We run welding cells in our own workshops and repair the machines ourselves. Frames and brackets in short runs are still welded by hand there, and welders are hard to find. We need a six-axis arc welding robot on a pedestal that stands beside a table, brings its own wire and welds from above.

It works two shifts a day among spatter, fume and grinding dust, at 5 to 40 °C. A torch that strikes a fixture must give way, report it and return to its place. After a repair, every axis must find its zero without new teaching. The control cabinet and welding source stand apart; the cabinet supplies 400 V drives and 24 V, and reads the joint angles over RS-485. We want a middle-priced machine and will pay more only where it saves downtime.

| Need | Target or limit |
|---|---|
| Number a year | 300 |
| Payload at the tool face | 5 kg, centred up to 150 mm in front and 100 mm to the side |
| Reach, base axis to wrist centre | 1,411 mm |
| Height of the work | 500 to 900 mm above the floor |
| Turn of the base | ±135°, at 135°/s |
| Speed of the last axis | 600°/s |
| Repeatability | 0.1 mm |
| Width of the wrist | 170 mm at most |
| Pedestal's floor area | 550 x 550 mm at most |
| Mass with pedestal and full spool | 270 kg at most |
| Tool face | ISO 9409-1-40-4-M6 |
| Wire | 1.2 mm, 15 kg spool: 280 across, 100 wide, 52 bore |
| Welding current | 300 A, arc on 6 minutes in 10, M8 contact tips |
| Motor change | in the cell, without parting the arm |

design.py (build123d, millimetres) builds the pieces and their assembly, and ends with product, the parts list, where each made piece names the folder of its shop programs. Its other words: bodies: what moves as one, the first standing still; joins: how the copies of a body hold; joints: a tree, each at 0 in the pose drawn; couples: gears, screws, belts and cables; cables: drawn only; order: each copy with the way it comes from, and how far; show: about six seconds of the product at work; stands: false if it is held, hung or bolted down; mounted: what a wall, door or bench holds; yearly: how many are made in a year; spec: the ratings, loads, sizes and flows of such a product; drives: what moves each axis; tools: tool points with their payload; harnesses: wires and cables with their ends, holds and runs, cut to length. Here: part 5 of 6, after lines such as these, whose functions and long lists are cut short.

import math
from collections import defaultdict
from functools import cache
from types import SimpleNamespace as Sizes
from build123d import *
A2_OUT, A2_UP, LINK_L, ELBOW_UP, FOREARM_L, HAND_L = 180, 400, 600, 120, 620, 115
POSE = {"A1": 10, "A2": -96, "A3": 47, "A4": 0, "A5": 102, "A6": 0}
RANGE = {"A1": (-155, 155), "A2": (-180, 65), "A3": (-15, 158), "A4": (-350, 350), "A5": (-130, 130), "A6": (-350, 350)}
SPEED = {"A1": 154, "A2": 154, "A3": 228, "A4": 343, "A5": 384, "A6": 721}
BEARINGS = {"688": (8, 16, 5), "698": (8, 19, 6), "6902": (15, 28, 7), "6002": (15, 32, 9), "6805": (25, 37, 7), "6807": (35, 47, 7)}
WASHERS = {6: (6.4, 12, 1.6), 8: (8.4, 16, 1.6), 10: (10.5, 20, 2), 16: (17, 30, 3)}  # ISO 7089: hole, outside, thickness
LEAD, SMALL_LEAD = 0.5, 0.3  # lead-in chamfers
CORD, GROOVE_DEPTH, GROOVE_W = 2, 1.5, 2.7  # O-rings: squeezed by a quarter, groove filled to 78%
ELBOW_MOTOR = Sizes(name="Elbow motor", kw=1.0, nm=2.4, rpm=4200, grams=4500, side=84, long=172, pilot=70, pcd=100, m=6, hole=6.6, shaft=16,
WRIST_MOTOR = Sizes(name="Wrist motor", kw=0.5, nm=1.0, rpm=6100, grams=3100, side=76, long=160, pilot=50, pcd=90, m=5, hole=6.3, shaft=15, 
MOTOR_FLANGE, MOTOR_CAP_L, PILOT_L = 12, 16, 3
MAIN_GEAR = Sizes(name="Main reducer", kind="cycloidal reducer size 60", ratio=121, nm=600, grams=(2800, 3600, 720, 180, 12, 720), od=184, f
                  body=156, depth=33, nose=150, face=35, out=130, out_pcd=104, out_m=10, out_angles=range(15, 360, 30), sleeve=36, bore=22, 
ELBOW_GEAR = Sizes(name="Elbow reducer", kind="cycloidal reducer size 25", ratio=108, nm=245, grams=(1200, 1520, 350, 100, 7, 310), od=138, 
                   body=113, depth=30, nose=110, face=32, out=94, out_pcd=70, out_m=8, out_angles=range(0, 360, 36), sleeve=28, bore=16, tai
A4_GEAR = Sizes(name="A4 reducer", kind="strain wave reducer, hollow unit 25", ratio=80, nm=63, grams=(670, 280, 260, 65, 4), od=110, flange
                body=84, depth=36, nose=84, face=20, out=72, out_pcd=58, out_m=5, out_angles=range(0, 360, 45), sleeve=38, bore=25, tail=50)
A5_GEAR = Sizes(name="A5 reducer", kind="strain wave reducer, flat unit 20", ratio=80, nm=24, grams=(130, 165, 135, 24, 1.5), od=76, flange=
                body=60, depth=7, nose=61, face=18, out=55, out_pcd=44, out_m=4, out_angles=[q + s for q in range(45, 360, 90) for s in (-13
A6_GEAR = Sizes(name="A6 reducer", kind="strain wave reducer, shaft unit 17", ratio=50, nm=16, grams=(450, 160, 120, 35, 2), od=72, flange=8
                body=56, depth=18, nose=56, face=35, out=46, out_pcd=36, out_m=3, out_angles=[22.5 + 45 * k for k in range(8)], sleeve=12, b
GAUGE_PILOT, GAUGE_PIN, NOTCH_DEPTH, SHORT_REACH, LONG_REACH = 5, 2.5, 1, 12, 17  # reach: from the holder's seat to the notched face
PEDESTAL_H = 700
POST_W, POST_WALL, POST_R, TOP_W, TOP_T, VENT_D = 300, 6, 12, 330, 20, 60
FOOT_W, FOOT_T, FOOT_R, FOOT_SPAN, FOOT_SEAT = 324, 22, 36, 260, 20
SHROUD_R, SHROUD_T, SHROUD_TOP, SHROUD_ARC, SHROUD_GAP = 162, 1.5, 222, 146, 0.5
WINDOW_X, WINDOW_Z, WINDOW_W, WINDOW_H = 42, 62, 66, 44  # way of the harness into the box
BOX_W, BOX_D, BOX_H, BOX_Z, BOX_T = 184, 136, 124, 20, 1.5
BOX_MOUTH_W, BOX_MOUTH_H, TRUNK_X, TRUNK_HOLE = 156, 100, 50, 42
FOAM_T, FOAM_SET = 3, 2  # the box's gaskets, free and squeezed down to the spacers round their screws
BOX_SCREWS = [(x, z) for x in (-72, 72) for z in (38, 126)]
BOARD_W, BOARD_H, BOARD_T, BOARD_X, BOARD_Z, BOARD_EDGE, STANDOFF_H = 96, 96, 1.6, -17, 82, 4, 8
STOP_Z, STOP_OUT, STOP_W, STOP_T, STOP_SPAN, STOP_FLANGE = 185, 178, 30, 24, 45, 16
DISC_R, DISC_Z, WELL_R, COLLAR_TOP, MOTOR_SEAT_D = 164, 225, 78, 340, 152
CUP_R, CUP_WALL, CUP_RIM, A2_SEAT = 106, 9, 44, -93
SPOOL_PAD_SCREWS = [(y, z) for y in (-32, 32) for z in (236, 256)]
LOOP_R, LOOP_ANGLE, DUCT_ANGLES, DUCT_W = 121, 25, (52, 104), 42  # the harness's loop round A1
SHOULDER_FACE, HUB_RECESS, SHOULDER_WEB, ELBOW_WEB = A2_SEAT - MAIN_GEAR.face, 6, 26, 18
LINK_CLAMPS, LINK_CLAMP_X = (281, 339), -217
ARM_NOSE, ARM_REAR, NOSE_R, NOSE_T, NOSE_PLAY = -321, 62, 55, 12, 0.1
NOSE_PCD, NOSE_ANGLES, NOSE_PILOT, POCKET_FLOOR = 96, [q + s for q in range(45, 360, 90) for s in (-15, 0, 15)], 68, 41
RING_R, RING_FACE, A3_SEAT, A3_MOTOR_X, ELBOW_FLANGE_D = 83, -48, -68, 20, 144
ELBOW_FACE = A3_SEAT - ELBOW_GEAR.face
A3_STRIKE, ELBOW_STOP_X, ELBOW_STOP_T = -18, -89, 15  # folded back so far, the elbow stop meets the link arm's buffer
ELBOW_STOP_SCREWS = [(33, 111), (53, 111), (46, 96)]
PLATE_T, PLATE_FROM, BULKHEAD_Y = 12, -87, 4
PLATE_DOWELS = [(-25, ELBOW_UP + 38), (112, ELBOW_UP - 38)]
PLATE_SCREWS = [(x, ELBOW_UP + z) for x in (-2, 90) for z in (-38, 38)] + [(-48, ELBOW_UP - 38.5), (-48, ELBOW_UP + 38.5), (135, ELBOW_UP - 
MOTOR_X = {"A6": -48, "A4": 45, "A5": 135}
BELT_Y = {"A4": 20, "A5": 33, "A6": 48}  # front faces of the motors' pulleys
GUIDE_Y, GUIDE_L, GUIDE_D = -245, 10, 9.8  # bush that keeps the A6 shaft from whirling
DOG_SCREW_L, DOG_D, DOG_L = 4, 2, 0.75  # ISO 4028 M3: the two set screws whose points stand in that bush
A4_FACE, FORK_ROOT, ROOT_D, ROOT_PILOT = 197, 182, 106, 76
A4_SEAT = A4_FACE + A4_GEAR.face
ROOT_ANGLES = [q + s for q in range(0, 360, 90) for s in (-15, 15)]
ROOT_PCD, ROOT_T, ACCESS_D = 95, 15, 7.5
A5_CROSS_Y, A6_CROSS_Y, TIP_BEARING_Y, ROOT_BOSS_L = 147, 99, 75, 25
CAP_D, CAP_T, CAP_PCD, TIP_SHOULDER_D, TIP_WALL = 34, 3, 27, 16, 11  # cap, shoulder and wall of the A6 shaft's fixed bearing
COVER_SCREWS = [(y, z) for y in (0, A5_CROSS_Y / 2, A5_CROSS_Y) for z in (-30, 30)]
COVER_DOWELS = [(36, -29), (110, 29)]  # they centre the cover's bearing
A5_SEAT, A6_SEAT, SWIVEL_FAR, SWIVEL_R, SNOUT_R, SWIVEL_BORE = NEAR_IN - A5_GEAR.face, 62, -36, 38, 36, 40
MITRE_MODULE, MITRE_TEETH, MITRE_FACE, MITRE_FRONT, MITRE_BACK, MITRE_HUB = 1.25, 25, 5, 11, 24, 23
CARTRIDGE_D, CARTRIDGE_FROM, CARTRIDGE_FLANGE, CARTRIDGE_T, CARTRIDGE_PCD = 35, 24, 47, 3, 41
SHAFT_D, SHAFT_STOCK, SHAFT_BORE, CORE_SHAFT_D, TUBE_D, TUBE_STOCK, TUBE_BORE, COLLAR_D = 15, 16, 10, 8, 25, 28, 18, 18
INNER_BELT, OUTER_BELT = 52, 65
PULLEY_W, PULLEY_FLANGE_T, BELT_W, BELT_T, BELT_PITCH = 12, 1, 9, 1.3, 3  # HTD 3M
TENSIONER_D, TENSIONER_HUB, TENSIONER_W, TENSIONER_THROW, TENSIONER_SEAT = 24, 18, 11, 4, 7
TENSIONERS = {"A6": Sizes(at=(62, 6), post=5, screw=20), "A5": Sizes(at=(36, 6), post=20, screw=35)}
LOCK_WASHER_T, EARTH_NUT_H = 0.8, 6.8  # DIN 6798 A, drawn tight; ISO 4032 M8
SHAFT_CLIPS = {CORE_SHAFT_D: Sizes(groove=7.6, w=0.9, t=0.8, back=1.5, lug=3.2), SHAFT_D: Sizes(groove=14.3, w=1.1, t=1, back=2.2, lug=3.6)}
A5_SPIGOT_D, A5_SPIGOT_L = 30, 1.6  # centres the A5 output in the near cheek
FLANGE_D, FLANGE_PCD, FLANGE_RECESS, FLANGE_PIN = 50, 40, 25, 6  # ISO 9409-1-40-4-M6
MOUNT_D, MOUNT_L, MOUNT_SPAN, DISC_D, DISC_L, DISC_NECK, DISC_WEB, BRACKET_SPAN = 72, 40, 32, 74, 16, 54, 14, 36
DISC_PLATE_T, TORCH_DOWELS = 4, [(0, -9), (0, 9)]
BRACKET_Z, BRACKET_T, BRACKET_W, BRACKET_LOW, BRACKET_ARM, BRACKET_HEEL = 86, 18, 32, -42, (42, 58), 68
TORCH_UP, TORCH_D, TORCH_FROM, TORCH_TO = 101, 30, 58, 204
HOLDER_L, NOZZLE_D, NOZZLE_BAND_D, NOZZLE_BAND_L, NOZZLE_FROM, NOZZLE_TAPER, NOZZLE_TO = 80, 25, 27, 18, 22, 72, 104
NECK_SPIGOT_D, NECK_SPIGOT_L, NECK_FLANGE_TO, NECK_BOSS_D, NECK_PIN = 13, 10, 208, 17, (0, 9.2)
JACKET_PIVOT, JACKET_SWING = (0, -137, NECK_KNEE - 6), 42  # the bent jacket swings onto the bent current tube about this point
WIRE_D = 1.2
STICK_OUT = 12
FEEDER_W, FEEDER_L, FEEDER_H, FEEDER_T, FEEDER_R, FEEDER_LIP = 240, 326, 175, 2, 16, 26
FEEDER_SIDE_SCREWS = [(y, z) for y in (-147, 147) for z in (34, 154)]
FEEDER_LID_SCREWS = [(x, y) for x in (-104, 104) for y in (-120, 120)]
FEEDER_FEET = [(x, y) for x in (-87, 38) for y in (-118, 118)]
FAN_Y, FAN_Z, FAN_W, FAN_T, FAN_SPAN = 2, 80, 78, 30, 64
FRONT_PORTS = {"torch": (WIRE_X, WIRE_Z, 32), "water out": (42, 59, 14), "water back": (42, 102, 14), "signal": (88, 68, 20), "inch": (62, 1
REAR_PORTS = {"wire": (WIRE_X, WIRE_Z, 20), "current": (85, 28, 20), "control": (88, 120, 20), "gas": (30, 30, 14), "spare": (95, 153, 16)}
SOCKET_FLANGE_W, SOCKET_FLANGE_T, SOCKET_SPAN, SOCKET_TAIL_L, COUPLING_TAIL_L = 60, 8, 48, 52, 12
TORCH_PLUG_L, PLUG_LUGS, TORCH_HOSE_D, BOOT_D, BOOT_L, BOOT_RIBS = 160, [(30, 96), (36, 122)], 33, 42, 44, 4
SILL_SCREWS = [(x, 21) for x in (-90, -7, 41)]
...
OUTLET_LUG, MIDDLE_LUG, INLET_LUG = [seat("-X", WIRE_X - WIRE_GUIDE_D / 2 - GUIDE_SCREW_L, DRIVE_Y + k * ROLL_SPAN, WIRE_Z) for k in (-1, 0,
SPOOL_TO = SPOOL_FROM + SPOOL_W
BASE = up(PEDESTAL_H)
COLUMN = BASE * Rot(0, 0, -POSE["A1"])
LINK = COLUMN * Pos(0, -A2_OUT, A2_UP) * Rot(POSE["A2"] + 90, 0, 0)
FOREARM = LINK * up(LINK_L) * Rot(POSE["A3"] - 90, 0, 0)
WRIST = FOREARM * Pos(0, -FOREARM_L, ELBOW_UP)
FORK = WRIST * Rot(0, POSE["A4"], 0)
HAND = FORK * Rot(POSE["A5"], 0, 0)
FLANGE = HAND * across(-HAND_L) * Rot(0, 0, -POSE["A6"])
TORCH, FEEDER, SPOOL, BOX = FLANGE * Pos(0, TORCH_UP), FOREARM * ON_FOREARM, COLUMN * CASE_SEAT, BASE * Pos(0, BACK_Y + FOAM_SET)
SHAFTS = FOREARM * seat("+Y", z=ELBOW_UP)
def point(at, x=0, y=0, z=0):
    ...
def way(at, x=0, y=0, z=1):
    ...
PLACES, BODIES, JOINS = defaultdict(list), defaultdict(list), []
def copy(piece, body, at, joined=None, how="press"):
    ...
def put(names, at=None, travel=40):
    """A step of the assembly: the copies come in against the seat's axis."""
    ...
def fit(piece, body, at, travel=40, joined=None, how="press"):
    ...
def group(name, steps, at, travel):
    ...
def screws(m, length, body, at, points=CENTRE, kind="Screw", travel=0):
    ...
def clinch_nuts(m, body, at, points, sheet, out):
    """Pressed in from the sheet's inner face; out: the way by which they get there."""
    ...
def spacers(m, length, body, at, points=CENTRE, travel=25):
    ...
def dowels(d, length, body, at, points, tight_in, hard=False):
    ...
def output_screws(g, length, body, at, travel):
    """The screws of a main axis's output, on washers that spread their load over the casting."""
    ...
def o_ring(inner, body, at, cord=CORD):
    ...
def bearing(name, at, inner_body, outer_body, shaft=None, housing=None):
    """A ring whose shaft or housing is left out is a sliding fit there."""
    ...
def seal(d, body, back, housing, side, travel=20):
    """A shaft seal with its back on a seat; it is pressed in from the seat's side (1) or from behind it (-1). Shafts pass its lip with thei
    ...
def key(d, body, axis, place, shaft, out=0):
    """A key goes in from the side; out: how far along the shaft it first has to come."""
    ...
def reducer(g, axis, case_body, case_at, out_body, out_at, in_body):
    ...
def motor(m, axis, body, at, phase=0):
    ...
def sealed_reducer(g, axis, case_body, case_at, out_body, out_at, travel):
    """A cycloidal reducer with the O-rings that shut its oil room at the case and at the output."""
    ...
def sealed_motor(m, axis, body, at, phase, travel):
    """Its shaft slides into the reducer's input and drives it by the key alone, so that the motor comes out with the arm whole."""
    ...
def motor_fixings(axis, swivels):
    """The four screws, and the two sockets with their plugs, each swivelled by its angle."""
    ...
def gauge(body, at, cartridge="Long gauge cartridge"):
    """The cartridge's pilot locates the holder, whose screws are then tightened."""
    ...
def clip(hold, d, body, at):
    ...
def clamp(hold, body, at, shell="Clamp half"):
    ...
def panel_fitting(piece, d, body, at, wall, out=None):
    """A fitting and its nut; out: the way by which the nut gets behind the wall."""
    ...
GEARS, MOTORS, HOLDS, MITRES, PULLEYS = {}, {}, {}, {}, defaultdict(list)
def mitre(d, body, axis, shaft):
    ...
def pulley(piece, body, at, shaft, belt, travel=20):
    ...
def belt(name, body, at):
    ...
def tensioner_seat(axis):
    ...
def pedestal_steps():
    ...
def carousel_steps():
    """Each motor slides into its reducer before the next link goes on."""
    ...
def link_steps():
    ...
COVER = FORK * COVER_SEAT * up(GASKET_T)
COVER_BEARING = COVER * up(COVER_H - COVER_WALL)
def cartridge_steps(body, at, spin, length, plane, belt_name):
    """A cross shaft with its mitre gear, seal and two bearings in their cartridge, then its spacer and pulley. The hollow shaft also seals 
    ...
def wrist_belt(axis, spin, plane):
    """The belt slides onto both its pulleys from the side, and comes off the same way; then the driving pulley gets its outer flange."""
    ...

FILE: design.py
def hand_steps():
    a5, a6, far = HAND * A5_GEAR_SEAT, HAND * A6_GEAR_SEAT, HAND * seat("-X", SWIVEL_FAR + BEARINGS["6807"][2])
    housing = copy("Swivel housing", "hand", HAND)
    unit = [put(reducer(A6_GEAR, "A6", "hand", a6, "flange", FLANGE * up(A6_SEAT - HAND_L), "A6 input")), *mitre(CORE_SHAFT_D, "A6 input", HAND * across(0), GEARS["A6"].input)]
    return [put(housing), put(reducer(A5_GEAR, "A5", "hand", a5, "fork", FORK * A5_GEAR_SEAT, "A5 input"), a5),
            screws(3, 12, "hand", a5 * up(A5_GEAR.flange), ring(A5_GEAR.pcd, A5_GEAR.angles), "Painted screw"), *group("A6 gear", unit, a6, 60),
            screws(3, 16, "hand", a6 * up(A6_GEAR.flange), ring(A6_GEAR.pcd, A6_GEAR.angles), "Painted screw"), fit("Tool flange", "flange", FLANGE),
            screws(3, 16, "flange", FLANGE * up(-8), ring(A6_GEAR.out_pcd, A6_GEAR.out_angles), travel=30),
            seal(CARTRIDGE_D, "hand", far * up(-SMALL_LEAD) * FLIP, housing, -1), put(bearing("6807", far, "fork", "hand", housing=housing), far),
            *[fit("Oil plug", "hand", HAND * at, 15) for at in SWIVEL_PLUGS], *[step for at in (A5_GAUGE, A6_GAUGE) for step in gauge("hand", HAND * at, "Gauge cartridge")]]


def shaft_circlip(d, body, shaft, z, side, axis=SHAFTS):
    return {"put": [copy(f"Shaft circlip {d}", body, axis * up(min(z, z + side * SHAFT_CLIPS[d].t)), shaft, "press")], "in_place": "opened"}


def core_circlip(name):
    return shaft_circlip(CORE_SHAFT_D, "A6 shaft", "A6 drive shaft-1", *A6_CLIPS[name])


def wrist_steps():
    """The three shafts go in from behind, each through its seal; bearings and gears follow from the front."""
    g, case, root, front, floor = A4_GEAR, WRIST * across(A4_SEAT), FORK * across(A4_FACE), SHAFTS * FLIP, FORK * GAP_FLOOR
    backs = {d: SHAFTS * up(y) * FLIP for d, y in SEALS_Y.items()}
    outer, middle, core = copy("A4 drive tube", "A4 shaft", SHAFTS), copy("A5 drive tube", "A5 shaft", SHAFTS), copy("A6 drive shaft", "A6 shaft", SHAFTS)
    steps = [put(copy("Gear housing", "forearm", case)), put(reducer(g, "A4", "forearm", case, "fork", FORK * across(A4_SEAT), "A4 shaft"), case, 50),
             screws(4, 16, "forearm", case * up(g.flange), ring(g.pcd, g.angles), "Painted screw")]
    # The housing's seal goes onto the A4 tube before the key, and is pressed home with the tube.
    steps += group("A4 tube", [put(outer), seal(SHAFT_D, "A4 shaft", backs[SHAFT_D], outer, 1), seal(TUBE_D, "forearm", backs[TUBE_D], "Gear housing-1", 1, 70),
                               key(TUBE_D, "A4 shaft", SHAFTS, A4_KEYS[0], outer)], SHAFTS, 80)
    JOINS.append([outer, GEARS["A4"].input, "press"])
    dogs = [fit("Dog point screw", "A5 shaft", SHAFTS * at * up(GUIDE_D / 2 + DOG_SCREW_L - DOG_L), 6) for at in GUIDE_SCREW_AXES]
    steps += [*group("A5 tube", [put(middle), fit("Guide bush", "A5 shaft", SHAFTS, 300), *dogs, seal(CORE_SHAFT_D, "A5 shaft", backs[CORE_SHAFT_D], middle, 1)], SHAFTS, 500),
              shaft_circlip(SHAFT_D, "A5 shaft", middle, *A5_CLIP), fit("Root ring", "fork", root, 50), screws(5, 16, "fork", root * up(9), ring(g.out_pcd, g.out_angles), travel=40),
              put(bearing("6902", SHAFTS * up(A5_BEARINGS_Y[0]), "A5 shaft", "fork", middle, "Root ring-1"), front), put(copy("Circlip", "fork", SHAFTS * up(A5_BEARINGS_Y[0])), front),
              put(copy("Short spacer", "A5 shaft", SHAFTS * up(A5_BEARINGS_Y[0] - INNER_BELT)), front), *mitre(SHAFT_D, "A5 shaft", SHAFTS * up(A5_APEX), middle),
              put(core, SHAFTS, 600), core_circlip("gear"), *mitre(CORE_SHAFT_D, "A6 shaft", SHAFTS * up(A6_APEX), core), core_circlip("tip")]
    steps += [put(copy("Fork", "fork", FORK), front, 130), screws(4, 25, "fork", FORK * seat("+Y", y=A4_FACE), ring(ROOT_PCD, ROOT_ANGLES), "Painted screw", 135),
              put(bearing("698", SHAFTS * up(A6_BEARINGS_Y[0]), "A6 shaft", "fork", core, "Fork-1"), front, 120), core_circlip("nose"), fit("Bearing cap", "fork", floor, 120),
              screws(3, 8, "fork", floor * up(CAP_T), ring(CAP_PCD), "Button screw", 120), *[fit("Wrist buffer", "fork", FORK * at, 15) for at in WRIST_BUFFER_SEATS]]
    a5_axis, a6_cross, a5_cross = (FORK * axis for axis in CROSS_AXES)
    steps += cartridge_steps("A5 cross", a5_cross, a5_cross, "Long", OUTER_BELT, "A5 wrist belt")
    steps += cartridge_steps("A6 cross", a6_cross, a6_cross, "Short", INNER_BELT, "A6 wrist belt")
    steps += [{"group": "hand", "steps": hand_steps()}, {"put": ["@hand"], "path": [way(FORK, -A5_SPIGOT_L - 0.2, 0, 0), way(front, z=90)]},
              screws(4, 20, "fork", FORK * CHEEK_SEAT, ring(A5_GEAR.out_pcd, A5_GEAR.out_angles), "Painted screw", 30)]
    steps += cartridge_steps("A6 hollow", a5_axis, HAND * seat("-X") * Rot(0, 0, 180 / MITRE_TEETH), "Short", INNER_BELT, "A6 wrist belt")
    cover = [put(copy("Belt cover", "fork", COVER)), put(copy("Wave washer", "fork", COVER_BEARING * up(BEARINGS["688"][2])), COVER * FLIP)]
    steps += [*wrist_belt("A6", a6_cross, INNER_BELT), *wrist_belt("A5", a5_cross, OUTER_BELT),
              dowels(4, 12, "fork", COVER * up(-7), COVER_DOWELS, "Fork-1"), fit("Cover gasket", "fork", FORK * COVER_SEAT), *group("belt cover", cover, COVER, 40),
              screws(3, 20, "fork", COVER * up(14), COVER_SCREWS, "Painted screw", 30), fit("Sealing cap", "fork", COVER * TENSIONER_HATCH, 15, "Belt cover-1"),
              *[fit("Oil plug", "fork", FORK * at, 15) for at in FORK_PLUGS], fit("Oil plug", "forearm", case * HOUSING_PLUG, 15), *gauge("forearm", case * A4_GAUGE)]
    return steps


def forearm_steps():
    nose = FOREARM * NOSE_FACE * FLIP * up(NOSE_T)
    steps = [put(copy("Forearm", "forearm", FOREARM)), *group("wrist", wrist_steps(), SHAFTS * FLIP, 400)]
    for k in range(0, len(NOSE_ANGLES), 3):  # the wrist's screws come in through the side pockets
        names = screws(5, 20, "forearm", nose, ring(NOSE_PCD, NOSE_ANGLES[k:k + 3]), "Painted screw")["put"]
        steps.append({"put": names, "path": [way(nose, z=21), way(nose, *polar(30, NOSE_ANGLES[k + 1]), 0)]})
    plate = FOREARM * seat("+Y", 0, ARM_REAR, ELBOW_UP)
    steps += [put(bearing("6805", SHAFTS * up(BULKHEAD_Y - BEARINGS["6805"][2]), "A4 shaft", "forearm", "A4 drive tube-1", "Forearm-1"), SHAFTS, 80),
              key(TUBE_D, "A4 shaft", SHAFTS, A4_KEYS[1], "A4 drive tube-1", 70), pulley("A4 pulley", "A4 shaft", SHAFTS, "A4 drive tube-1", "A4 motor belt", 70),
              {"put": [o_ring(CREEP_RING_BORE, "A4 shaft", SHAFTS * up(CREEP_RING_Y))], "in_place": "opened"},
              put(bearing("6002", SHAFTS * up(A5_BEARINGS_Y[1]), "A5 shaft", "A4 shaft", "A5 drive tube-1", "A4 pulley-1"), SHAFTS, 60), fit("Shim ring", "A5 shaft", SHAFTS * up(A4_PULLEY_END)),
              key(SHAFT_D, "A5 shaft", SHAFTS, A5_KEYS[1], "A5 drive tube-1", 50), pulley("Pulley 15", "A5 shaft", SHAFTS * up(BELT_Y["A5"]), "A5 drive tube-1", "A5 motor belt", 50),
              key(CORE_SHAFT_D, "A6 shaft", SHAFTS, A6_KEYS[1], "A6 drive shaft-1", 30), pulley("Pulley 8", "A6 shaft", SHAFTS * up(BELT_Y["A6"]), "A6 drive shaft-1", "A6 motor belt", 30),
              *[belt(f"{axis} motor belt", "forearm", SHAFTS * up(y) * Rot(0, 0, 180 * (MOTOR_X[axis] < 0))) for axis, y in BELT_Y.items()], core_circlip("rear"),
              put(bearing("688", SHAFTS * up(A6_BEARINGS_Y[1]), "A6 shaft", "forearm", "A6 drive shaft-1", "Motor plate-1"), plate),
              dowels(4, 12, "forearm", FOREARM * REAR_FACE * up(-6), on_back(PLATE_DOWELS), "Forearm-1"), fit("Motor plate", "forearm", plate),
              screws(5, 16, "forearm", FOREARM * REAR_FACE * up(PLATE_T - 6), on_back(PLATE_SCREWS), travel=25), screws(5, 10, "forearm", plate * PLATE_SIDE, kind="Button screw")]
    # Each motor goes in nearer to the shafts than it sits; its belt is laid on through the open hatch, and the motor is drawn back onto its seat.
    for axis, piece, swivel in (("A4", "Large pulley", 90), ("A5", "Pulley 15", 90), ("A6", "Pulley 15", 65)):
        at, slack = FOREARM * seat("-Y", MOTOR_X[axis], ARM_REAR + PLATE_T, ELBOW_UP), math.copysign(2 if axis == "A4" else 7, -MOTOR_X[axis])
        wheel = at * up(ARM_REAR + PLATE_T - BELT_Y[axis] - PULLEY_W)
        bench = [put(motor(WRIST_MOTOR, axis, "forearm", at)), pulley(piece, f"{axis} rotor", wheel, MOTORS[axis].rotor, f"{axis} motor belt", 50)]
        path = [way(SHAFTS, z=PULLEY_W + 1 if axis == "A4" else PILOT_L + 1), way(SHAFTS, slack, 0, 0), way(SHAFTS, z=66)]
        steps += [{"group": f"{axis} motor", "steps": bench}, {"put": [f"@{axis} motor"], "path": path}, *motor_fixings(axis, (swivel, swivel))]
    g, case, flange, hatch = ELBOW_GEAR, FOREARM * A3_GEAR_SEAT, FOREARM * seat("+X", RING_FACE), FOREARM * HATCH_SEAT
    steps += [fit("Belt hatch", "forearm", hatch), screws(4, 8, "forearm", hatch * up(2), HATCH_SCREWS, "Button screw"), *clamp("elbow", "forearm", FOREARM * ELBOW_CLAMP_SEAT),
              put(copy("Elbow stop", "forearm", FOREARM), case), screws(8, 30, "forearm", FOREARM * ELBOW_STOP_SEAT * up(ELBOW_STOP_T), on_back(ELBOW_STOP_SCREWS)),
              fit("Lock washer M5", "forearm", FOREARM * ARM_EARTH, 15), fit("Earth screw", "forearm", FOREARM * ARM_EARTH * up(LOCK_WASHER_T), 15),
              *sealed_reducer(g, "A3", "forearm", case, "link", LINK * up(LINK_L) * A3_GEAR_SEAT, 110), fit("Elbow flange", "forearm", flange, 70),
              screws(5, 45, "forearm", case * up(g.flange), ring(g.pcd, g.angles), "Painted screw"), *[fit("Oil plug", "forearm", flange * at, 12) for at in ELBOW_PLUGS],
              put(o_ring(GAUGE_PILOT, "forearm", flange * A3_GAUGE * up(GAUGE_RING_CORD / 2 - GAUGE_RING_DEPTH), GAUGE_RING_CORD), flange * A3_GAUGE),
              *gauge("forearm", flange * A3_GAUGE, "Painted gauge cartridge"), *clip("fan-out", BUNDLE_D, "forearm", FOREARM * BUNDLE_CLIP),
              *sealed_motor(ELBOW_MOTOR, "A3", "forearm", FOREARM * seat("-X", A3_MOTOR_X) * Rot(0, 0, 180), 180, 60), *motor_fixings("A3", (145, 170))]
    hub = LINK * seat("-X", ELBOW_FACE - ELBOW_WEB, 0, LINK_L)
    return [*group("forearm", steps, flange, 40), *output_screws(g, 35, "link", hub, 70)]


BOND_SEAT = BOX * EARTH_SEAT * up(LOCK_WASHER_T + EARTH_NUT_H)  # the bond to the pedestal has a nut of its own
PEDESTAL_BOND = up(PEDESTAL_H - TOP_T) * PEDESTAL_EARTH
BOARD_AT = BOX * BOARD_SEAT * up(STANDOFF_H - BOX_T)


def earth_point(bolt, at):
    """A bolt through the box's wall, for one ring under its head."""
    return [fit("Lock washer M8", "base", at * FLIP * up(BOX_T)), fit(bolt, "base", at * FLIP * up(BOX_T + LOCK_WASHER_T)), fit("Lock washer M8", "base", at),
            fit("Nut M8", "base", at * up(LOCK_WASHER_T))]


def box_steps():
    board, socket, rim = BOX * BOARD_SEAT, BOX * MOTOR_SOCKET_SEAT, BOX * BOX_MIDDLE * up(BOX_D)
    lid, wall = rim * up(BOX_T + FOAM_SET), BASE * BACK
    bench = [put(copy("Connector box", "base", BOX)), put([copy("Standoff", "base", board * Pos(x, y, -BOX_T), "Connector box-1") for x, y in BOARD_HOLES], board * FLIP, 12),
             clinch_nuts(4, "base", socket * FLIP * up(BOX_T), MOTOR_SOCKET_SCREWS, "Connector box-1", [0, 0, BOX_H]),
             *group("box frame", [put(copy("Box frame", "base", rim, "Connector box-1", "weld")), clinch_nuts(3, "base", rim * FLIP, BOX_LID_SCREWS, "Box frame-1", [0, -BOX_D, 0])], rim, BOX_D)]
    steps = [fit("Harness gasket", "base", BOX * BOX_MIDDLE * up(-FOAM_SET)), spacers(5, FOAM_SET, "base", wall, on_back(BOX_SCREWS)), *group("box", bench, board, 40),
             screws(5, 12, "base", BOX * seat("+Y", y=BOX_T), on_back(BOX_SCREWS), "Button screw", BOX_D + 15), fit("Resolver board", "base", BOARD_AT, BOX_D),
             screws(3, 6, "base", BOARD_AT * up(BOARD_T), BOARD_HOLES, "Button screw", BOX_D),
             fit("Power socket", "base", socket), screws(4, 8, "base", socket * up(4), MOTOR_SOCKET_SCREWS, "Button screw"),
             *panel_fitting("Data socket", 20, "base", BOX * DATA_SOCKET_SEAT, BOX_T), *earth_point("Short earth bolt", BOX * SUPPLY_EARTH_SEAT), *earth_point("Earth bolt", BOX * EARTH_SEAT),
             fit("Box gasket", "base", rim * up(BOX_T)), spacers(3, FOAM_SET, "base", rim * up(BOX_T), BOX_LID_SCREWS), fit("Box cover", "base", lid),
             screws(3, 8, "base", lid * up(BOX_T), BOX_LID_SCREWS, "Button screw")]
    half = [put(copy("Shroud half", "base", BASE)), fit("Shroud strap", "base", BASE * STRAP_SEAT, 20, "Shroud half-1", "weld")]  # tacked along the inner edge
    steps += [*group("shroud", half, seat("+X"), 120), put(copy("Shroud half", "base", BASE * Rot(0, 0, -SHROUD_ARC - 2 * SHROUD_GAP)), seat("-X"), 120)]
    steps += [screws(5, 10, "base", BASE * at * up(SHROUD_T), kind="Button screw") for at in SHROUD_SEATS]
    return steps + [screws(6, 12, "base", BASE * STRAP_SEAT * up(SHROUD_T), kind="Bright screw"),
                    dowels(8, 24, "column", COLUMN * NOSE_SEAT * up(-13), STOP_DOWELS, "Column-1", hard=True),
                    put(copy("Stop block", "column", COLUMN * Pos(0, -STOP_OUT, DISC_Z)), FLIP), screws(8, 35, "column", COLUMN * NOSE_SEAT * up(STOP_FLANGE), STOP_SCREWS, travel=60),
                    *[fit("Buffer", "column", COLUMN * at, 15) for at in STOP_BUFFERS]]


SPOOL_OUTLET = SPOOL * OUTLET_SEAT

def spool_steps():
    return [put(copy("Spool stand", "column", COLUMN), SPOOL), screws(8, 25, "column", COLUMN * SPOOL_PAD * up(STAND_T), SPOOL_PAD_SCREWS), fit("Spool case", "column", SPOOL),
            put([copy("Lid insert", "column", SPOOL * Pos(x, y, CASE_D), "Spool case-1") for x, y in LID_SCREWS], SPOOL, 12),  # knurled, and pressed in hot
            spacers(6, CASE_WALL, "column", SPOOL, ring(HUB_PCD), CASE_D), put([copy("Spool spindle", "column", SPOOL), copy("Spool hub", "spool", SPOOL)], SPOOL, CASE_D),
            screws(6, 20, "column", SPOOL * FLIP * up(STAND_T), ring(HUB_PCD)), *panel_fitting("Wire coupling", 20, "column", SPOOL_OUTLET, CASE_WALL, way(SPOOL, z=CASE_D)),
            put([copy(piece, "spool", SPOOL * up(SPOOL_FROM)) for piece in ("Wire spool", "Wire coil")], SPOOL, CASE_D), fit("Spool nut", "spool", SPOOL * up(SPOOL_TO)),
            fit("Spool lid", "column", SPOOL * up(CASE_D)), screws(4, 8, "column", SPOOL * up(CASE_D + LID_T), LID_SCREWS, "Black button screw")]


PORTS = {name: FEEDER * seat(side, x, end * FEEDER_L / 2, z) for ports, side, end in ((FRONT_PORTS, "-Y", -1), (REAR_PORTS, "+Y", 1)) for name, (x, z, _) in ports.items()}
PORT_PIECES = {"torch": "Torch socket", "water out": "Blue coupling", "water back": "Red coupling", "signal": "Signal socket", "inch": "Push button", "gas test": "Push button",
               "wire": "Wire coupling", "current": "Current plug", "control": "Signal socket", "gas": "Gas coupling", "spare": "Blanking cap"}
VALVE = FEEDER * Pos(*VALVE_AT, FEEDER_T)


def wire_guide_steps():
    return [put(copy("Inlet guide", "forearm", FEEDER * WIRE_LINE), FEEDER * WIRE_LINE, 25), put(copy("Outlet guide", "forearm", FEEDER * WIRE_LINE), FEEDER * WIRE_LINE * FLIP, 25),
            *[fit("Set screw", "forearm", FEEDER * at, 10) for at in (INLET_LUG, OUTLET_LUG)]]


def brace_steps():
    brace, back = copy("Socket brace", "forearm", FEEDER), FEEDER * seat("+Y", y=FEEDER_T + BRACE_T - FEEDER_L / 2)
    bench = [put(brace), clinch_nuts(4, "forearm", back, on_back(SOCKET_SCREWS + SILL_SCREWS), brace, way(back, z=BRACE_EARS))]
    return [*group("brace", bench, back, 30), screws(4, 10, "forearm", FEEDER * FRONT_FACE, SILL_SCREWS, "Button screw")]


def feeder_steps():
    under, fan, arm = FEEDER * FLIP, FEEDER * FAN_SEAT, "forearm"
    drive = [copy("Wire drive", arm, FEEDER), copy("Feed pinion", "feed pinion", FEEDER * FEED_AXIS), *[copy("Feed roll", f"feed roll {k}", FEEDER * at) for k, at in enumerate(ROLL_AXES, 1)]]
    feet = put([copy("Isolator", arm, FEEDER * Pos(x, y, DRIVE_FOOT[0])) for x, y in DRIVE_SCREWS], under)  # the drive is live with the wire, and touches the case nowhere
    lips, shell = FEEDER * seat("-Z", z=FEEDER_H - FEEDER_T), copy("Feeder shell", arm, FEEDER)
    bench = [put(shell), clinch_nuts(4, arm, lips, FEEDER_LID_SCREWS, shell, way(FEEDER, 0, FEEDER_L, 0)), fit("Feeder fan", arm, fan),
             {"put": screws(4, 8, arm, fan * FLIP * up(FEEDER_T), corners(FAN_SPAN, FAN_SPAN), "Button screw")["put"], "path": [way(fan, z=-60), way(FEEDER, z=FEEDER_H)]},
             *group("wire drive", [put(drive), *wire_guide_steps(), feet], FEEDER, FEEDER_H), screws(6, 8, arm, under, on_back(DRIVE_SCREWS), "Button screw"),
             fit("Gas valve", arm, VALVE, FEEDER_H), screws(4, 8, arm, under, on_back(VALVE_SCREWS), "Button screw")]
    for piece, ports, side in (("Feeder front", FRONT_PORTS, "-Y"), ("Feeder rear", REAR_PORTS, "+Y")):
        wall, lips = copy(piece, arm, FEEDER), [FEEDER * Rot(0, 0, turn) * seat("+X", 2 * FEEDER_T - FEEDER_W / 2) for turn in (0, 180)]
        holes = [FEEDER_SIDE_SCREWS[:2], FEEDER_SIDE_SCREWS[2:]][::1 if side == "-Y" else -1]
        panel = [put(wall), *[clinch_nuts(4, arm, at, points, wall, way(FEEDER * seat(side), z=-30)) for at, points in zip(lips, holes)],
                 *(brace_steps() if "torch" in ports else []),
                 *[step for name, (*_, d) in ports.items() for step in panel_fitting(PORT_PIECES[name], d, arm, PORTS[name], FEEDER_T + BRACE_T * (name == "torch"))]]
        bench += group(piece.lower(), panel, FEEDER * seat(side), 60)
    bench += [screws(4, 8, arm, FEEDER * seat("+X", FEEDER_W / 2), FEEDER_SIDE_SCREWS, "Button screw"),
              screws(4, 8, arm, FEEDER * seat("-X", -FEEDER_W / 2), on_back(FEEDER_SIDE_SCREWS), "Button screw"),
              screws(4, 20, arm, FEEDER * FRONT_FACE * up(SOCKET_FLANGE_T), SOCKET_SCREWS, "Button screw")]
    saddle = [put(copy("Feeder saddle", arm, FEEDER)), put([copy("Isolator", arm, FEEDER * Pos(x, y)) for x, y in FEEDER_FEET], FEEDER),
              screws(6, 10, arm, under * up(ISOLATOR_H + SADDLE_T), on_back(FEEDER_FEET), "Button screw", 40),
              fit("Package arm", arm, FEEDER * TROUGH), screws(6, 12, arm, FEEDER * TROUGH * FLIP * up(SADDLE_T), on_back(PACKAGE_SCREWS))]
    nuts = [copy("Lock nut", arm, FEEDER * Pos(x, y, FEEDER_T + BRACE_T * (y < 0))) for x, y in FEEDER_FEET]
    return [*group("saddle", saddle, FEEDER, 40), *[screws(6, 16, arm, FOREARM * at * up(SADDLE_T), SADDLE_SCREWS, travel=60) for at in SADDLE_SEATS],
            *group("feeder", bench, FEEDER, 30), put(nuts, FEEDER, FEEDER_H),
            fit("Feeder lid", arm, FEEDER * up(FEEDER_H)), screws(4, 8, arm, FEEDER * up(FEEDER_H + FEEDER_T), FEEDER_LID_SCREWS, "Button screw"),
            fit("Torch plug", arm, PORTS["torch"], 20), fit("Hose boot", arm, PORTS["torch"] * up(TORCH_PLUG_L), 10, "Torch plug-1", "glue"),
            fit("Signal plug", arm, PORTS["signal"], 15), fit("Signal plug", arm, PORTS["control"], 15), *clamp("package", arm, FEEDER * TROUGH * PACKAGE_CLAMP_SEAT, "Package clamp half")]


def neck_steps():
    """The live tube in its lined jacket, each bent and soldered to its fittings first. The jacket's swing takes 1.4 mm of the tube's 3 mm of play in the lining."""
    tip, tool = TORCH * NECK_TIP, "flange"
    tube, neck = copy("Current tube", tool, TORCH), copy("Torch neck", tool, TORCH)
    jacket = [put(neck), put(copy("Neck collar", tool, TORCH, neck, "solder"), TORCH * FLIP, 20), fit("Nozzle seat", tool, tip, 50, neck, "solder"),
              {"put": [copy("Neck sleeving", tool, TORCH)], "in_place": "threaded"}]
    bush, nut = copy("Collar bush", tool, TORCH, "Neck plug-1", "glue"), copy("Torch nut", tool, TORCH)
    JOINS.append(["Neck collar-1", bush, "glue"])
    swing = {"at": point(TORCH, *JACKET_PIVOT), "axis": way(TORCH, 1, 0, 0), "angle": JACKET_SWING}
    stem = [put(copy("Tip holder", tool, tip)), put(copy("Nozzle insulator", tool, tip), tip * FLIP, 70)]
    return [put(tube), put(copy("Neck plug", tool, TORCH, tube, "solder"), TORCH * FLIP, 20),
            *[{"put": [name], "along": tube} for name in (bush, nut)], {"group": "jacket", "steps": jacket}, put("@jacket", TORCH * Rot(JACKET_SWING, 0, 0), 10) | {"turn": swing},
            *group("stem", stem, tip, 70)]


def holder_steps():
    tool, disc = "flange", copy("Insulating disc", "flange", FLANGE)
    bench = [put(disc), put([copy("Disc insert", tool, FLANGE * Pos(x, y, DISC_TO - 0.2)) for x, y in BRACKET_SCREWS], FLANGE),
             dowels(4, 12, tool, FLANGE * seat("-Z", z=MOUNT_L + 7), TORCH_DOWELS, disc), dowels(4, 20, tool, FLANGE * up(DISC_TO - 9), TORCH_DOWELS, disc)]
    return [fit("Collision mount", tool, FLANGE), screws(6, 20, tool, FLANGE * up(10), ring(FLANGE_PCD), travel=55), *group("disc", bench, FLANGE, 40),
            put([copy("Disc washer", tool, FLANGE * Pos(x, y, MOUNT_L + DISC_WEB)) for x, y in MOUNT_SCREWS], FLANGE, 50),
            screws(6, 25, tool, FLANGE * up(MOUNT_L + DISC_WEB + WASHERS[6][2]), MOUNT_SCREWS, travel=60), fit("Disc plate", tool, FLANGE * up(DISC_TO)), fit("Torch bracket", tool, FLANGE),
            screws(6, 25, tool, FLANGE * up(BRACKET_Z + BRACKET_T - 7), BRACKET_SCREWS),
            dowels(4, 20, tool, FLANGE * CLAMP_SOLE * FLIP * up(-10), on_back(CLAMP_DOWELS), "Torch bracket-1"), put(copy("Torch clamp", tool, FLANGE), FLANGE * CLAMP_SOLE * FLIP),
            screws(5, 20, tool, FLANGE * CLAMP_FOOT * up(-6), CLAMP_FOOT_SCREWS, "Bright screw")]


def torch_steps():
    tip, tool, back = TORCH * NECK_TIP, "flange", TORCH * FLIP
    body = [put(copy("Torch body", tool, TORCH, "Body sleeve-1", "glue")), put(copy("Body sleeve", tool, TORCH, "Torch clamp-1", "clamp"), back, 150),
            fit("Torch key", tool, TORCH * TORCH_KEY_SEAT, 10, "Torch body-1", "glue"), put(copy("Torch handle", tool, TORCH), back, 110), screws(4, 8, tool, TORCH * HANDLE_SCREW, kind="Button screw"),
            put(copy("Hose sleeve", tool, TORCH, "Torch body-1", "crimp"), back), fit("Air elbow", tool, TORCH * AIR_PORT, 60)]
    return [*holder_steps(), *group("torch", body, back, 50), screws(5, 25, tool, FLANGE * PINCH_SEAT, kind="Bright screw"),
            dowels(3, 8, tool, TORCH * up(TORCH_TO - 5.5), [NECK_PIN], "Torch body-1"), put(o_ring(NECK_SPIGOT_D - 2 * CORD, tool, TORCH * up(NECK_SOCKET_FLOOR + CORD / 2)), TORCH, 20),
            *group("neck", neck_steps(), TORCH, 20), {"put": [copy("Neck liner", tool, TORCH)], "in_place": "threaded"},
            fit("Contact tip", tool, tip * up(HOLDER_L), 12), fit("Gas nozzle", tool, tip, 85)]


def robot_steps():
    steps = group("robot", [*carousel_steps(), *link_steps(), *forearm_steps(), *box_steps()], BASE, 40)
    for x, y in corners(FOOT_SPAN, FOOT_SPAN):
        steps += [{"put": [copy(piece, "base", BASE * Pos(x, y, FOOT_SEAT + z))], "path": [[0, 0, 50], [x, y, 0]]} for piece, z in (("Foot washer", 0), ("Foot bolt", 3))]
    return steps + [fit("Lock washer M8", "base", BOND_SEAT), fit("Nut M8", "base", BOND_SEAT * up(LOCK_WASHER_T)),
                    fit("Lock washer M8", "base", PEDESTAL_BOND), fit("Short earth bolt", "base", PEDESTAL_BOND * up(LOCK_WASHER_T))]


ORDER = [*pedestal_steps(), *robot_steps(), *spool_steps(), *feeder_steps(), *torch_steps()]

# ================================================================ joints and drives
AXES = {"A1": ("base", "column", COLUMN * A1_GEAR_SEAT), "A2": ("column", "link", LINK * seat("+X", A2_SEAT)), "A3": ("link", "forearm", FOREARM * seat("+X", A3_SEAT)),
        "A4": ("forearm", "fork", WRIST * seat("+Y", y=A4_SEAT)), "A5": ("fork", "hand", FORK * seat("+X")), "A6": ("hand", "flange", HAND * seat("+Y", y=-A6_SEAT))}


def hinge(name, on, at, moves=None, **more):
    return {"name": name, "type": "hinge", "on": on, "moves": moves or name, "at": point(at), "axis": way(at), **more}


# The ranges are the controller's, which brakes before their ends; A1 to A3 and A5 meet their buffers 3 to 9 degrees further on.
JOINTS = [hinge(axis, on, at, moves, range=[end - POSE[axis] for end in RANGE[axis]]) for axis, (on, moves, at) in AXES.items()]
JOINTS += [hinge(f"{axis} rotor", unit.body, unit.at * FLIP) for axis, unit in MOTORS.items()]
JOINTS += [hinge("A4 shaft", "forearm", SHAFTS), hinge("A5 shaft", "fork", FORK * ROOT_FACE), hinge("A6 shaft", "fork", FORK * seat("+Y", y=TIP_BEARING_Y)),
           *[hinge(name, on, FORK * axis * up(40)) for name, on, axis in zip(("A6 hollow", "A6 cross", "A5 cross"), ("hand", "fork", "fork"), CROSS_AXES)],
           hinge("A5 input", "fork", FORK * COVER_SEAT), hinge("A6 input", "hand", HAND * A6_GEAR_SEAT), hinge("spool", "column", SPOOL),
           *[hinge(f"{axis} tensioner", "fork", tensioner_seat(axis) * ROLLER_AXIS * up(TENSIONER_W / 2)) for axis in TENSIONERS],
           hinge("feed pinion", "forearm", FEEDER * FEED_AXIS), *[hinge(f"feed roll {k}", "forearm", FEEDER * at) for k, at in enumerate(ROLL_AXES, 1)]]


def reduced(follows, axis, sign):
    g = GEARS[axis]
    return {"follows": follows, "drive": axis, "ratio": sign * g.ratio, "between": [g.input, g.case if axis == "A5" else g.output], "unit": True}


def meshed(follows, drive, ratio=-1):
    return {"follows": follows, "drive": drive, "ratio": ratio, "between": [MITRES[follows], MITRES[drive]]}


def belted(follows, drive, name):
    return {"follows": follows, "drive": drive, "between": sorted(PULLEYS[name], key=lambda wheel: wheel not in BODIES[follows]), "belt": f"{name}-1"}


COUPLES = [reduced("A1 rotor", "A1", -1), reduced("A2 rotor", "A2", 1), reduced("A3 rotor", "A3", -1), reduced("A4 shaft", "A4", -1), reduced("A5 input", "A5", -1), reduced("A6 input", "A6", 1),
           belted("A4 rotor", "A4 shaft", "A4 motor belt"),
           belted("A5 cross", "A5 input", "A5 wrist belt"), meshed("A5 shaft", "A5 cross"), belted("A5 rotor", "A5 shaft", "A5 motor belt"),
           meshed("A6 hollow", "A6 input"), belted("A6 cross", "A6 hollow", "A6 wrist belt"), meshed("A6 shaft", "A6 cross"), belted("A6 rotor", "A6 shaft", "A6 motor belt"),
           *[{"follows": f"feed roll {k}", "drive": "feed pinion", "ratio": -FEED_PINION_D / ROLL_D, "between": [f"Feed roll-{k}", "Feed pinion-1"], "unit": True} for k in (1, 3)],
           *[{"follows": f"feed roll {k + 1}", "drive": f"feed roll {k}", "ratio": -1, "between": [f"Feed roll-{k + 1}", f"Feed roll-{k}"], "unit": True} for k in (1, 3)]]
# Rated: the lesser of motor x ratio x efficiency and the reducer's rating. Peak: the reducer's start and stop torque.
TORQUES = {"A1": (550, 1400), "A2": (550, 1400), "A3": (200, 600), "A4": (50, 130), "A5": (24, 51), "A6": (16, 34)}
DRIVES = [{"joint": axis, "by": [MOTORS[axis].housing, MOTORS[axis].rotor], "rated": rated, "peak": peak, "speed": SPEED[axis], "brake": True,
           **{"A5": {"with": "A4"}, "A6": {"with": "A5"}}.get(axis, {})} for axis, (rated, peak) in TORQUES.items()]
DRIVES.append({"joint": "feed pinion", "by": ["Wire drive-1", "Feed pinion-1"], "rated": 2.5, "peak": 4, "speed": 2000})


# ================================================================ wiring
# Supply rails; their sources, fuses and the stop circuit are in the controller's cabinet and the welding source:
#   3 x 400 V from six servo amplifiers, through the power socket and one screened motor cable each: A1, A2 4.2 A (11 peak), A3 2.5 A (7), A4 to A6 1.4 A (4).
#   24 V, 3.3 A for the six brakes, in the same cables; the stop button opens this rail and the amplifiers' contactors.
#   24 V, 0.5 A and RS-485 through the data socket to the resolver board; one screened cable from it to each resolver and thermistor.
#   24 V, 5 A through the feeder's control socket: wire drive, gas valve, fan, both buttons and the collision mount's switch.
#   Welding current, 300 A at 30 V (80 V with no arc), through the feeder's bulkhead, torch socket, hose, torch body, neck plug, current tube and tip holder to the contact tip;
#   it returns through the work. Sleeve, bush, sleeving and ceramic keep it from the torch's outside, and insulating feet and flanges from the feeder's case.
# Protective earth comes by the power socket's PE contact to a bolt of its own in the box's wall, and goes on from the bolt beside it to forearm and pedestal, one ring to a head or nut.
# The screens of the motor cables are clamped in the power socket's frame and in their plugs; those of the resolver cables end on pin 9, and by the board's screws on the box.
DATA_NETS = ["+24V", "GND", "BUS_A", "BUS_B"]
COLOURS = ["white", "brown", "green", "yellow", "grey", "pink", "blue", "red", "black"]  # the last is the screen's drain wire
MOTOR_AMPS = {"Main motor": (4.2, 0.7), "Elbow motor": (2.5, 0.55), "Wrist motor": (1.4, 0.45)}  # phase, brake
MOTOR_CABLES = {"Main motor": (0.5, 7.2), "Elbow motor": (0.5, 7.2), "Wrist motor": (0.34, 6.5)}  # section of a core, diameter


def resolver_nets(axis):
    return ["EXC_P", "EXC_N", f"SIN_{axis}_P", f"SIN_{axis}_N", f"COS_{axis}_P", f"COS_{axis}_N", f"TEMP_{axis}", "GND", "SCREEN"]


def led(at, *points):
    return [point(at, *p) for p in points]


def wire_end(on, by, at, z=0, **more):
    return {"on": on, "by": by, "at": point(at, z=z), "out": way(at), **more}


def breakout(at, place, along):
    return {"at": point(at, *place), "along": way(at, *along)}


def arm_harness():
    ends = {"X30": wire_end("Connector box-1", "heavy-duty 40", BOX * MOTOR_SOCKET_SEAT * FLIP, 10, drawn="Power socket-1", amps=16)}
    cables = []
    for k, axis in enumerate(POSE):
        power, resolver = MOTORS[axis].plugs
        phase, brake = MOTOR_AMPS[MOTORS[axis].size.name]
        core, across_jacket = MOTOR_CABLES[MOTORS[axis].size.name]
        ends[f"XM{k + 1}"] = {**power, "by": "M23 6", "keyed": "lead length and label", "fitted_in_place": True}
        ends[f"XP{k + 1}"] = {**resolver, "by": "M23 12", "keyed": "lead length and label", "fitted_in_place": True}
        ends[f"X{k + 1}"] = {"board": "Resolver board-1", "ref": f"J{k + 1}", "keyed": "axis label"}
        cores = [(f"U_{axis}", "black", phase), (f"V_{axis}", "brown", phase), ("PE", "green-yellow", 0), (f"BRAKE_{axis}", "red", brake), ("BRAKE_0V", "blue", brake), (f"W_{axis}", "grey", phase)]
        cables += [{"kind": f"6x{core} screened robot cable 600 V", "d": across_jacket, "from": "X30", "to": f"XM{k + 1}",
                    "cores": [[net, str(6 * k + n), str(n), colour, amps] for n, (net, colour, amps) in enumerate(cores, 1)]},
                   {"kind": "9x0.08 screened twisted-pair robot cable", "d": 4.8, "from": f"X{k + 1}", "to": f"XP{k + 1}",
                    "cores": [[net, str(n), str(n), colour, 0.02] for n, (net, colour) in enumerate(zip(resolver_nets(axis), COLOURS), 1)]}]
    ends["PE1"] = {"on": "Earth bolt-1", "by": "ring M8", "at": point(BOX * EARTH_SEAT, z=-BOX_T - LOCK_WASHER_T), "out": [0, 0, 1], "row": [-1, 0, 0]}
    ends["PE0"] = {**ends["PE1"], "on": "Short earth bolt-1", "at": point(BOX * SUPPLY_EARTH_SEAT, z=-BOX_T - LOCK_WASHER_T)}
    ends["PE2"] = {"on": "Earth screw-1", "by": "ring M5", "at": point(FOREARM * ARM_EARTH, z=LOCK_WASHER_T), "out": way(FOREARM, 0, -0.5, -0.87), "row": way(FOREARM * ARM_EARTH)}
    holds = {name: HOLDS[name] for name in ("lower", "upper", "column", "shoulder", "link low", "link high", "elbow", "fan-out")}
    holds |= {"window": breakout(BOX, (TRUNK_X, 22, WINDOW_Z), (0, -1, 0)), "duct": breakout(COLUMN, (*polar(LOOP_R + 3, 84), 284), (-0.6, 0.06, 0.8))}
    rolling = [(*polar(r, LOOP_ANGLE - a), z) for r, a, z in ((130, 40, 44), (130, 80, 44), (132, 109, 48), (138, 134, 74), (144, 144, 125), (144, 134, 178), (144, 109, 206), (142, 80, 209), (132, 40, 209))]
    runs = [["X30", 180, *led(BOX, (-10, 92, 78), (34, 66, 66)), "window"],
            *[[f"X{k + 1}", length, *led(BOX, (-10 + 8 * (k % 2), 76, 60 + 12 * (k // 2))), "window"] for k, length in enumerate((200, 170, 175, 165, 185, 185))],
            ["window", 170, *led(BASE, (52, 134, 58), (90, 96, 50)), "lower"],
            {"via": ["lower", 800, *led(BASE, *rolling), "upper"], "cover": "braid"},
            {"via": ["upper", 160, *led(COLUMN, (*polar(LOOP_R + 2, 56), 224)), "duct"], "cover": "braid"},
            {"via": ["duct", 180, *led(COLUMN, (*polar(120, 122), 312)), "column"], "cover": "braid"},
            ["duct", 370, *led(COLUMN, (-6, 118, 345), (40, 124, 385), (112, 132, 372), (138, 92, 398)), "XM1"],
            ["duct", 390, *led(COLUMN, (-8, 112, 355), (40, 120, 405), (112, 132, 402), (138, 92, 432)), "XP1"],
            ["duct", 270, *led(COLUMN, (6, 124, 340), (60, 122, 352), (98, 94, 306)), "shoulder"], ["shoulder", 165, "XM2"], ["shoulder", 165, "XP2"],
            {"via": ["column", 640, *led(COLUMN, (-200, -10, 295), (-285, -85, 325), (-320, -150, 400), (-296, -176, 490), (-252, -170, 590)), "link low"], "cover": "conduit 23"},
            {"via": ["link low", LINK_CLAMPS[1] - LINK_CLAMPS[0] + 2, "link high"], "cover": "conduit 23"},
            {"via": ["link high", 590, *led(LINK, (-228, 66, 462), (-196, 82, 590), (-164, 44, 682), (-128, -28, 736)), "elbow"], "cover": "conduit 23"},
            {"via": ["elbow", 225, *led(FOREARM, (0, -136, 50), (44, -84, 56)), "fan-out"], "cover": "ties"},
            ["X30", 200, "PE0"], ["window", 115, "PE1"], ["elbow", 155, *led(FOREARM, (-20, -148, 34), (-14, -132, 4), (-30, -110, 2)), "PE2"],
            ["fan-out", 255, *led(FOREARM, (50, 84, 22), (42, 118, -36)), "XM3"], ["fan-out", 265, *led(FOREARM, (84, 80, 24), (128, 126, -30)), "XP3"],
            *[["fan-out", length, plug] for plug, length in {"XM4": 97, "XP4": 140, "XM5": 115, "XP5": 175, "XM6": 145, "XP6": 180}.items()]]
    return {"name": "Arm", "after": "Nut M8-2", "ends": ends, "holds": holds, "runs": runs, "cables": cables,
            "wires": [["PE", first, second, "4 mm2 flex green-yellow"] for first, second in (("X30.PE", "PE0.1"), ("PE1.1", "PE2.1"))]}


def data_harness():
    ends = {"X7": {"board": "Resolver board-1", "ref": "J7"}, "X31": wire_end("Data socket-1", "solder", BOX * DATA_SOCKET_SEAT * FLIP, 12, row=way(BOX), pitch=3)}
    return {"name": "Data", "after": "Nut M8-2", "ends": ends, "runs": [{"via": ["X7", 170, "X31"], "cover": "twisted"}],
            "wires": [[net, f"X7.{n}", f"X31.{n}", f"AWG24 {colour}", 0.3] for n, (net, colour) in enumerate(zip(DATA_NETS, ("red", "blue", "white", "brown")), 1)]}


def inside(port):
    return PORTS[port] * FLIP


def feeder_harness():
    row = {"row": way(FEEDER), "pitch": 4}
    ends = {"control": wire_end("Signal socket-2", "solder", inside("control"), 12, pins={str(n): point(inside("control"), *polar(7, 30 * n), 12) for n in range(1, 13)}),
            "motor": wire_end("Wire drive-1", "lead", FEEDER * FEED_AXIS * FLIP, 124, **row), "valve": wire_end("Gas valve-1", "lead", VALVE, 66),
            "fan": wire_end("Feeder fan-1", "lead", FEEDER * FAN_SEAT * FLIP, -4, **row), "inch": wire_end("Push button-1", "solder", inside("inch"), 24, **row),
            "test": wire_end("Push button-2", "solder", inside("gas test"), 24, **row), "crash": wire_end("Signal socket-1", "solder", inside("signal"), 12, **row)}
    loads = {"motor": (180, "AWG18", 4), "valve": (130, "AWG22", 0.25), "fan": (85, "AWG24", 0.1), "inch": (205, "AWG24", 0.02), "test": (200, "AWG24", 0.02), "crash": (220, "AWG24", 0.02)}
    wires = [[f"{name.upper()}{pole}", f"control.{2 * k + n}", f"{name}.{n}", f"{size} {colour}", amps]
             for k, (name, (_, size, amps)) in enumerate(loads.items()) for n, pole, colour in ((1, "+", "red"), (2, "-", "blue"))]
    return {"name": "Feeder", "after": "Lock nut-1", "ends": ends, "holds": {"wall": {"by": "tape", "on": "Feeder shell-1", **breakout(FEEDER, (FEEDER_W / 2 - 8, 50, 130), (0, -1, 0))}}, "wires": wires,
            "runs": [{"via": ["control", 110, "wall"], "cover": "sleeve"}, *[["wall", length, name] for name, (length, *_) in loads.items()]]}


def line(name, kind, d, first, length, second, *points, run=None, **more):
    """One hose or ready-made cable."""
    return {"name": name, "ends": {"a": first, "b": second}, "runs": [{"via": ["a", length, *points, "b"], **(run or {})}], "cables": [{"kind": kind, "d": d, "from": "a", "to": "b", **more}]}


def feeder_lines():
    inlet, outlet = (wire_end("Gas valve-1", "fitting", VALVE * seat(side, z=28), 28) for side in ("+Y", "-Y"))
    lines = [line("Gas in", "PU hose", 6, wire_end("Gas coupling-1", "fitting", inside("gas"), 20), 56, inlet),
             line("Gas out", "PU hose", 6, outlet, 215, wire_end("Torch socket-1", "fitting", PORTS["torch"] * seat("+X", z=-42), 6), *led(FEEDER, (34, -60, 64))),
             line("Current", "flex welding cable", 14, wire_end("Current plug-1", "screw", inside("current"), 22), 380,
                  wire_end("Torch socket-1", "screw", PORTS["torch"] * seat("+X", z=-28), 12), *led(FEEDER, (88, 20, 60), (80, -80, 78)), amps=300)]
    return [{**harness, "after": "Lock nut-1"} for harness in lines]


PACKAGE_EXIT = FEEDER * TROUGH * PACKAGE_CLAMP_SEAT * seat("+Y", z=CLAMP_H / 2)


def supply_harness():
    """The end of the welding source's hose package. The clamp grips it by its gathered sleeve and takes its weight and pull; the three tails lie slack from there to their sockets."""
    ends = {"control": wire_end("Signal socket-2", "M23 12", PORTS["control"], 60, drawn="Signal plug-2"), "gas": wire_end("Gas coupling-1", "fitting", PORTS["gas"], 32),
            "current": wire_end("Current plug-1", "mould", PORTS["current"], 60), "source": {"by": "open", "body": "forearm", "at": point(PACKAGE_EXIT, z=30), "out": way(PACKAGE_EXIT, z=-1)}}
    runs = [["control", 400, *led(FEEDER, (85, 315, 125), (85, 360, 80), (76, 340, 10), (20, 298, -8)), "clamp"], ["gas", 175, *led(FEEDER, (34, 268, 24)), "clamp"],
            ["current", 195, *led(FEEDER, (64, 288, 10)), "clamp"], {"via": ["clamp", 30, "source"], "cover": "sleeve"}]
    cables = [{"kind": "12x0.5 robot cable", "d": 10, "from": "control", "to": "source", "amps": 4}, {"kind": "black PU hose", "d": 6, "from": "gas", "to": "source"},
              {"kind": "flex welding cable", "d": 14, "from": "current", "to": "source", "amps": 300}]
    return {"name": "Supply", "ends": ends, "holds": {"clamp": HOLDS["package"]}, "runs": runs, "cables": cables}


SIGNAL_BRANCH = PORTS["torch"] * seat("+X", 24, 0, 138)


def small_leads():
    """The collision switch reports through the crash lead, two control cores of the torch hose and the signal lead; the base is bonded to the pedestal."""
    rings = {"box": {"on": "Earth bolt-1", "by": "ring M8", "at": point(BOND_SEAT), "out": [0, -1, 0], "row": [1, 0, 0]},
             "pedestal": {"on": "Short earth bolt-2", "by": "ring M8", "at": point(PEDESTAL_BOND, z=LOCK_WASHER_T), "out": [0, 0, 1], "row": [0, 1, 0]}}
    return [line("Signal lead", "signal cable", 8, wire_end("Signal socket-1", "M23 12", PORTS["signal"], 60, drawn="Signal plug-1"), 190,
                 wire_end("Torch plug-1", "mould", SIGNAL_BRANCH), *led(FEEDER, (66, -286, 66), (10, -318, 60)), amps=0.02),
            line("Crash lead", "coiled signal cable", 5, wire_end("Hose sleeve-1", "mould", TORCH * LEAD_BRANCH), 105,
                 wire_end("Collision mount-1", "mould", FLANGE * Rot(0, 0, -45) * seat("+Y", z=22), MOUNT_D / 2), *led(FLANGE, (46, 58, 54), (46, 46, 28)),
                 run={"cover": "spiral"}, amps=0.02),
            {"name": "Earth", "after": "Short earth bolt-2", "ends": rings, "runs": [["box", 185, "pedestal"]], "wires": [["PE", "box.1", "pedestal.1", "10 mm2 flex green-yellow"]]}]


HARNESSES = [arm_harness(), data_harness(), feeder_harness(), *feeder_lines(), supply_harness(), *small_leads()]


def through(body, at, place, along=(0, 0, 1)):
    return [body, point(at, *place), way(at, *along)]


def bare_wire(body, first, second):
    return {"d": WIRE_D, "finish": "copper", "through": [[body, point(at), list(second.position - first.position)] for at in (first, second)]}


def hanging(body, *points):
    """Points of a hanging line; the first and last only give its direction."""
    return [[body, list(p), list((Vector(*p) - Vector(*a)).normalized() + (Vector(*b) - Vector(*p)).normalized())] for a, p, b in zip(points, points[1:], points[2:])]

def floor_loop(x, y, d, heading):
    """A line comes down to the floor at x, y, and lies there in a loop to its left."""
    r, angles = FLOOR_LOOP_R, range(-90, 271, 60)
    at = Pos(x, y, d / 2 + 1) * Rot(0, 0, heading) * Pos(0, r)
    return [*[through("base", at, (*polar(r, a), d * (a - angles[0]) / 360), (*polar(1, a + 90), 0)) for a in angles], through("base", at, (r, -r, 0), (1, 0, 0))]


# The welding wire is pushed through two Bowden liners: the guide from the spool, and the torch hose. The guide, 3 m long, hangs in one loop behind the robot.
# Below its clamp the hose package hangs free in a sleeve, and goes down behind the pedestal to the floor and on to the welding source.
# As the arm turns and reaches out, the package pays out from a loop on the floor
GUIDE_ENDS = through("column", SPOOL_OUTLET, (0, 0, 30)), through("forearm", PORTS["wire"], (0, 0, 30), (0, 0, -1))
GUIDE_LOOP = [GUIDE_ENDS[0][1], (300, 305, 955), (355, 445, 615), (400, 550, 455), (495, 790, 380), (500, 1005, 560), (240, 830, 1155), (70, 370, 1625), GUIDE_ENDS[1][1]]
SLEEVE = [through("forearm", PACKAGE_EXIT, (0, 0, 20)), through("forearm", COLUMN, (-62, 238, 888), (-0.05, -0.2, -1)),
          through("column", COLUMN, (-62, 208, 726), (0, -0.17, -1)), through("column", COLUMN, (-62, 182, 458), (0, 0, -1))]
PACKAGE_DROP = [SLEEVE[-1][1], (-35, 260, 970), (-50, 340, 800), (-170, 350, 570), (-360, 350, 345), (-600, 350, 80), (-760, 350, 15)]
TORCH_HOSE = [*[through("forearm", PORTS["torch"], (0, 0, TORCH_PLUG_L + z)) for z in (0, BOOT_L)],
              through("forearm", FEEDER, (-73, -435, 50), (-0.5, -0.8, -0.3)), through("forearm", FOREARM, (-108, -532, 150), (-0.4, -0.4, -0.8)),
              through("forearm", FOREARM, (-146, -586, 16), (-0.4, -0.5, -0.75)), through("forearm", FOREARM, (-233, -716, -17), (0.2, -0.9, 0.35)),
              through("flange", TORCH, (0, 0, TORCH_FROM - 11))]
CABLES = [
    {"d": 10, "finish": "black plastic", "through": [GUIDE_ENDS[0], *hanging("column", *GUIDE_LOOP[:-1]), *hanging("forearm", *GUIDE_LOOP[-3:]), GUIDE_ENDS[1]]},
    bare_wire("column", SPOOL * Pos(0, -(COIL_D + WIRE_D) / 2, CASE_D / 2 + WIRE_EXIT[1]), SPOOL_OUTLET * up(-12)),
    bare_wire("forearm", PORTS["wire"], PORTS["torch"]),
    bare_wire("flange", TORCH * NECK_TIP * up(HOLDER_L), TORCH * NECK_TIP * up(NOZZLE_TO + STICK_OUT)),
    {"d": 52, "finish": "black fabric", "through": SLEEVE},
    {"d": PACKAGE_HOSE_D, "finish": "black rubber", "through": [SLEEVE[-1], *hanging("column", *PACKAGE_DROP[:3]), *hanging("base", *PACKAGE_DROP[1:]),
                                                                *floor_loop(*PACKAGE_DROP[-1][:2], PACKAGE_HOSE_D, 180)]},
    {"d": TORCH_HOSE_D, "finish": "#2a2526 rubber", "through": TORCH_HOSE},
    # The hose's control cores, under its cover from the signal lead's branch to the crash lead's.
    {"d": 3, "finish": "black plastic", "through": [through("forearm", SIGNAL_BRANCH, (0, 0, 0), (0, 0, -1)), *TORCH_HOSE[:-1],
                                                    through("flange", TORCH * LEAD_SIDE, (13, 0, TORCH_FROM - 11)), through("flange", TORCH * LEAD_BRANCH, (0, 0, 0))]},
]


def moved(seconds, angles, wire=0):
    feed = {"feed pinion": 360 * wire, "spool": 30 * wire} if wire else {}
    return {"move": {axis: angle - POSE[axis] for axis, angle in zip(POSE, angles)} | feed, "seconds": seconds, **({"steady": True} if wire else {})}


SHOW = [moved(1.5, (18, -73, 110, 0, 51, -16)), moved(0.7, (9, -79, 117, -7, 46, -8), 1), moved(0.7, (-4, -80, 118, -7, 44, -22), 2), moved(0.7, (-19, -74, 111, 0, 49, -47), 3),
        moved(1.0, (-32, -101, 139, 16, 52, -20), 4.5), moved(1.6, POSE.values())]


def placed(piece, shape):
    return [at * shape for at in PLACES[piece]]


if __name__ == "__main__":
    assembly = Compound(children=[
        PLACES["Pedestal foot"][0] * make_pedestal_foot(),  # Pedestal foot-1
        PLACES["Pedestal tube"][0] * make_pedestal_tube(),  # Pedestal tube-1
        *placed("Pedestal gusset", make_pedestal_gusset()),  # Pedestal gusset
        PLACES["Pedestal top"][0] * make_pedestal_top(),  # Pedestal top-1
        PLACES["Column"][0] * make_column(),  # Column-1
        *placed("Main reducer case", make_reducer_case(MAIN_GEAR)),  # Main reducer case
        *placed("Main reducer output", make_reducer_output(MAIN_GEAR)),  # Main reducer output
        *placed("Main reducer input", make_reducer_input(MAIN_GEAR)),  # Main reducer input
        *placed("Main reducer bearing", make_reducer_bearing(MAIN_GEAR)),  # Main reducer bearing
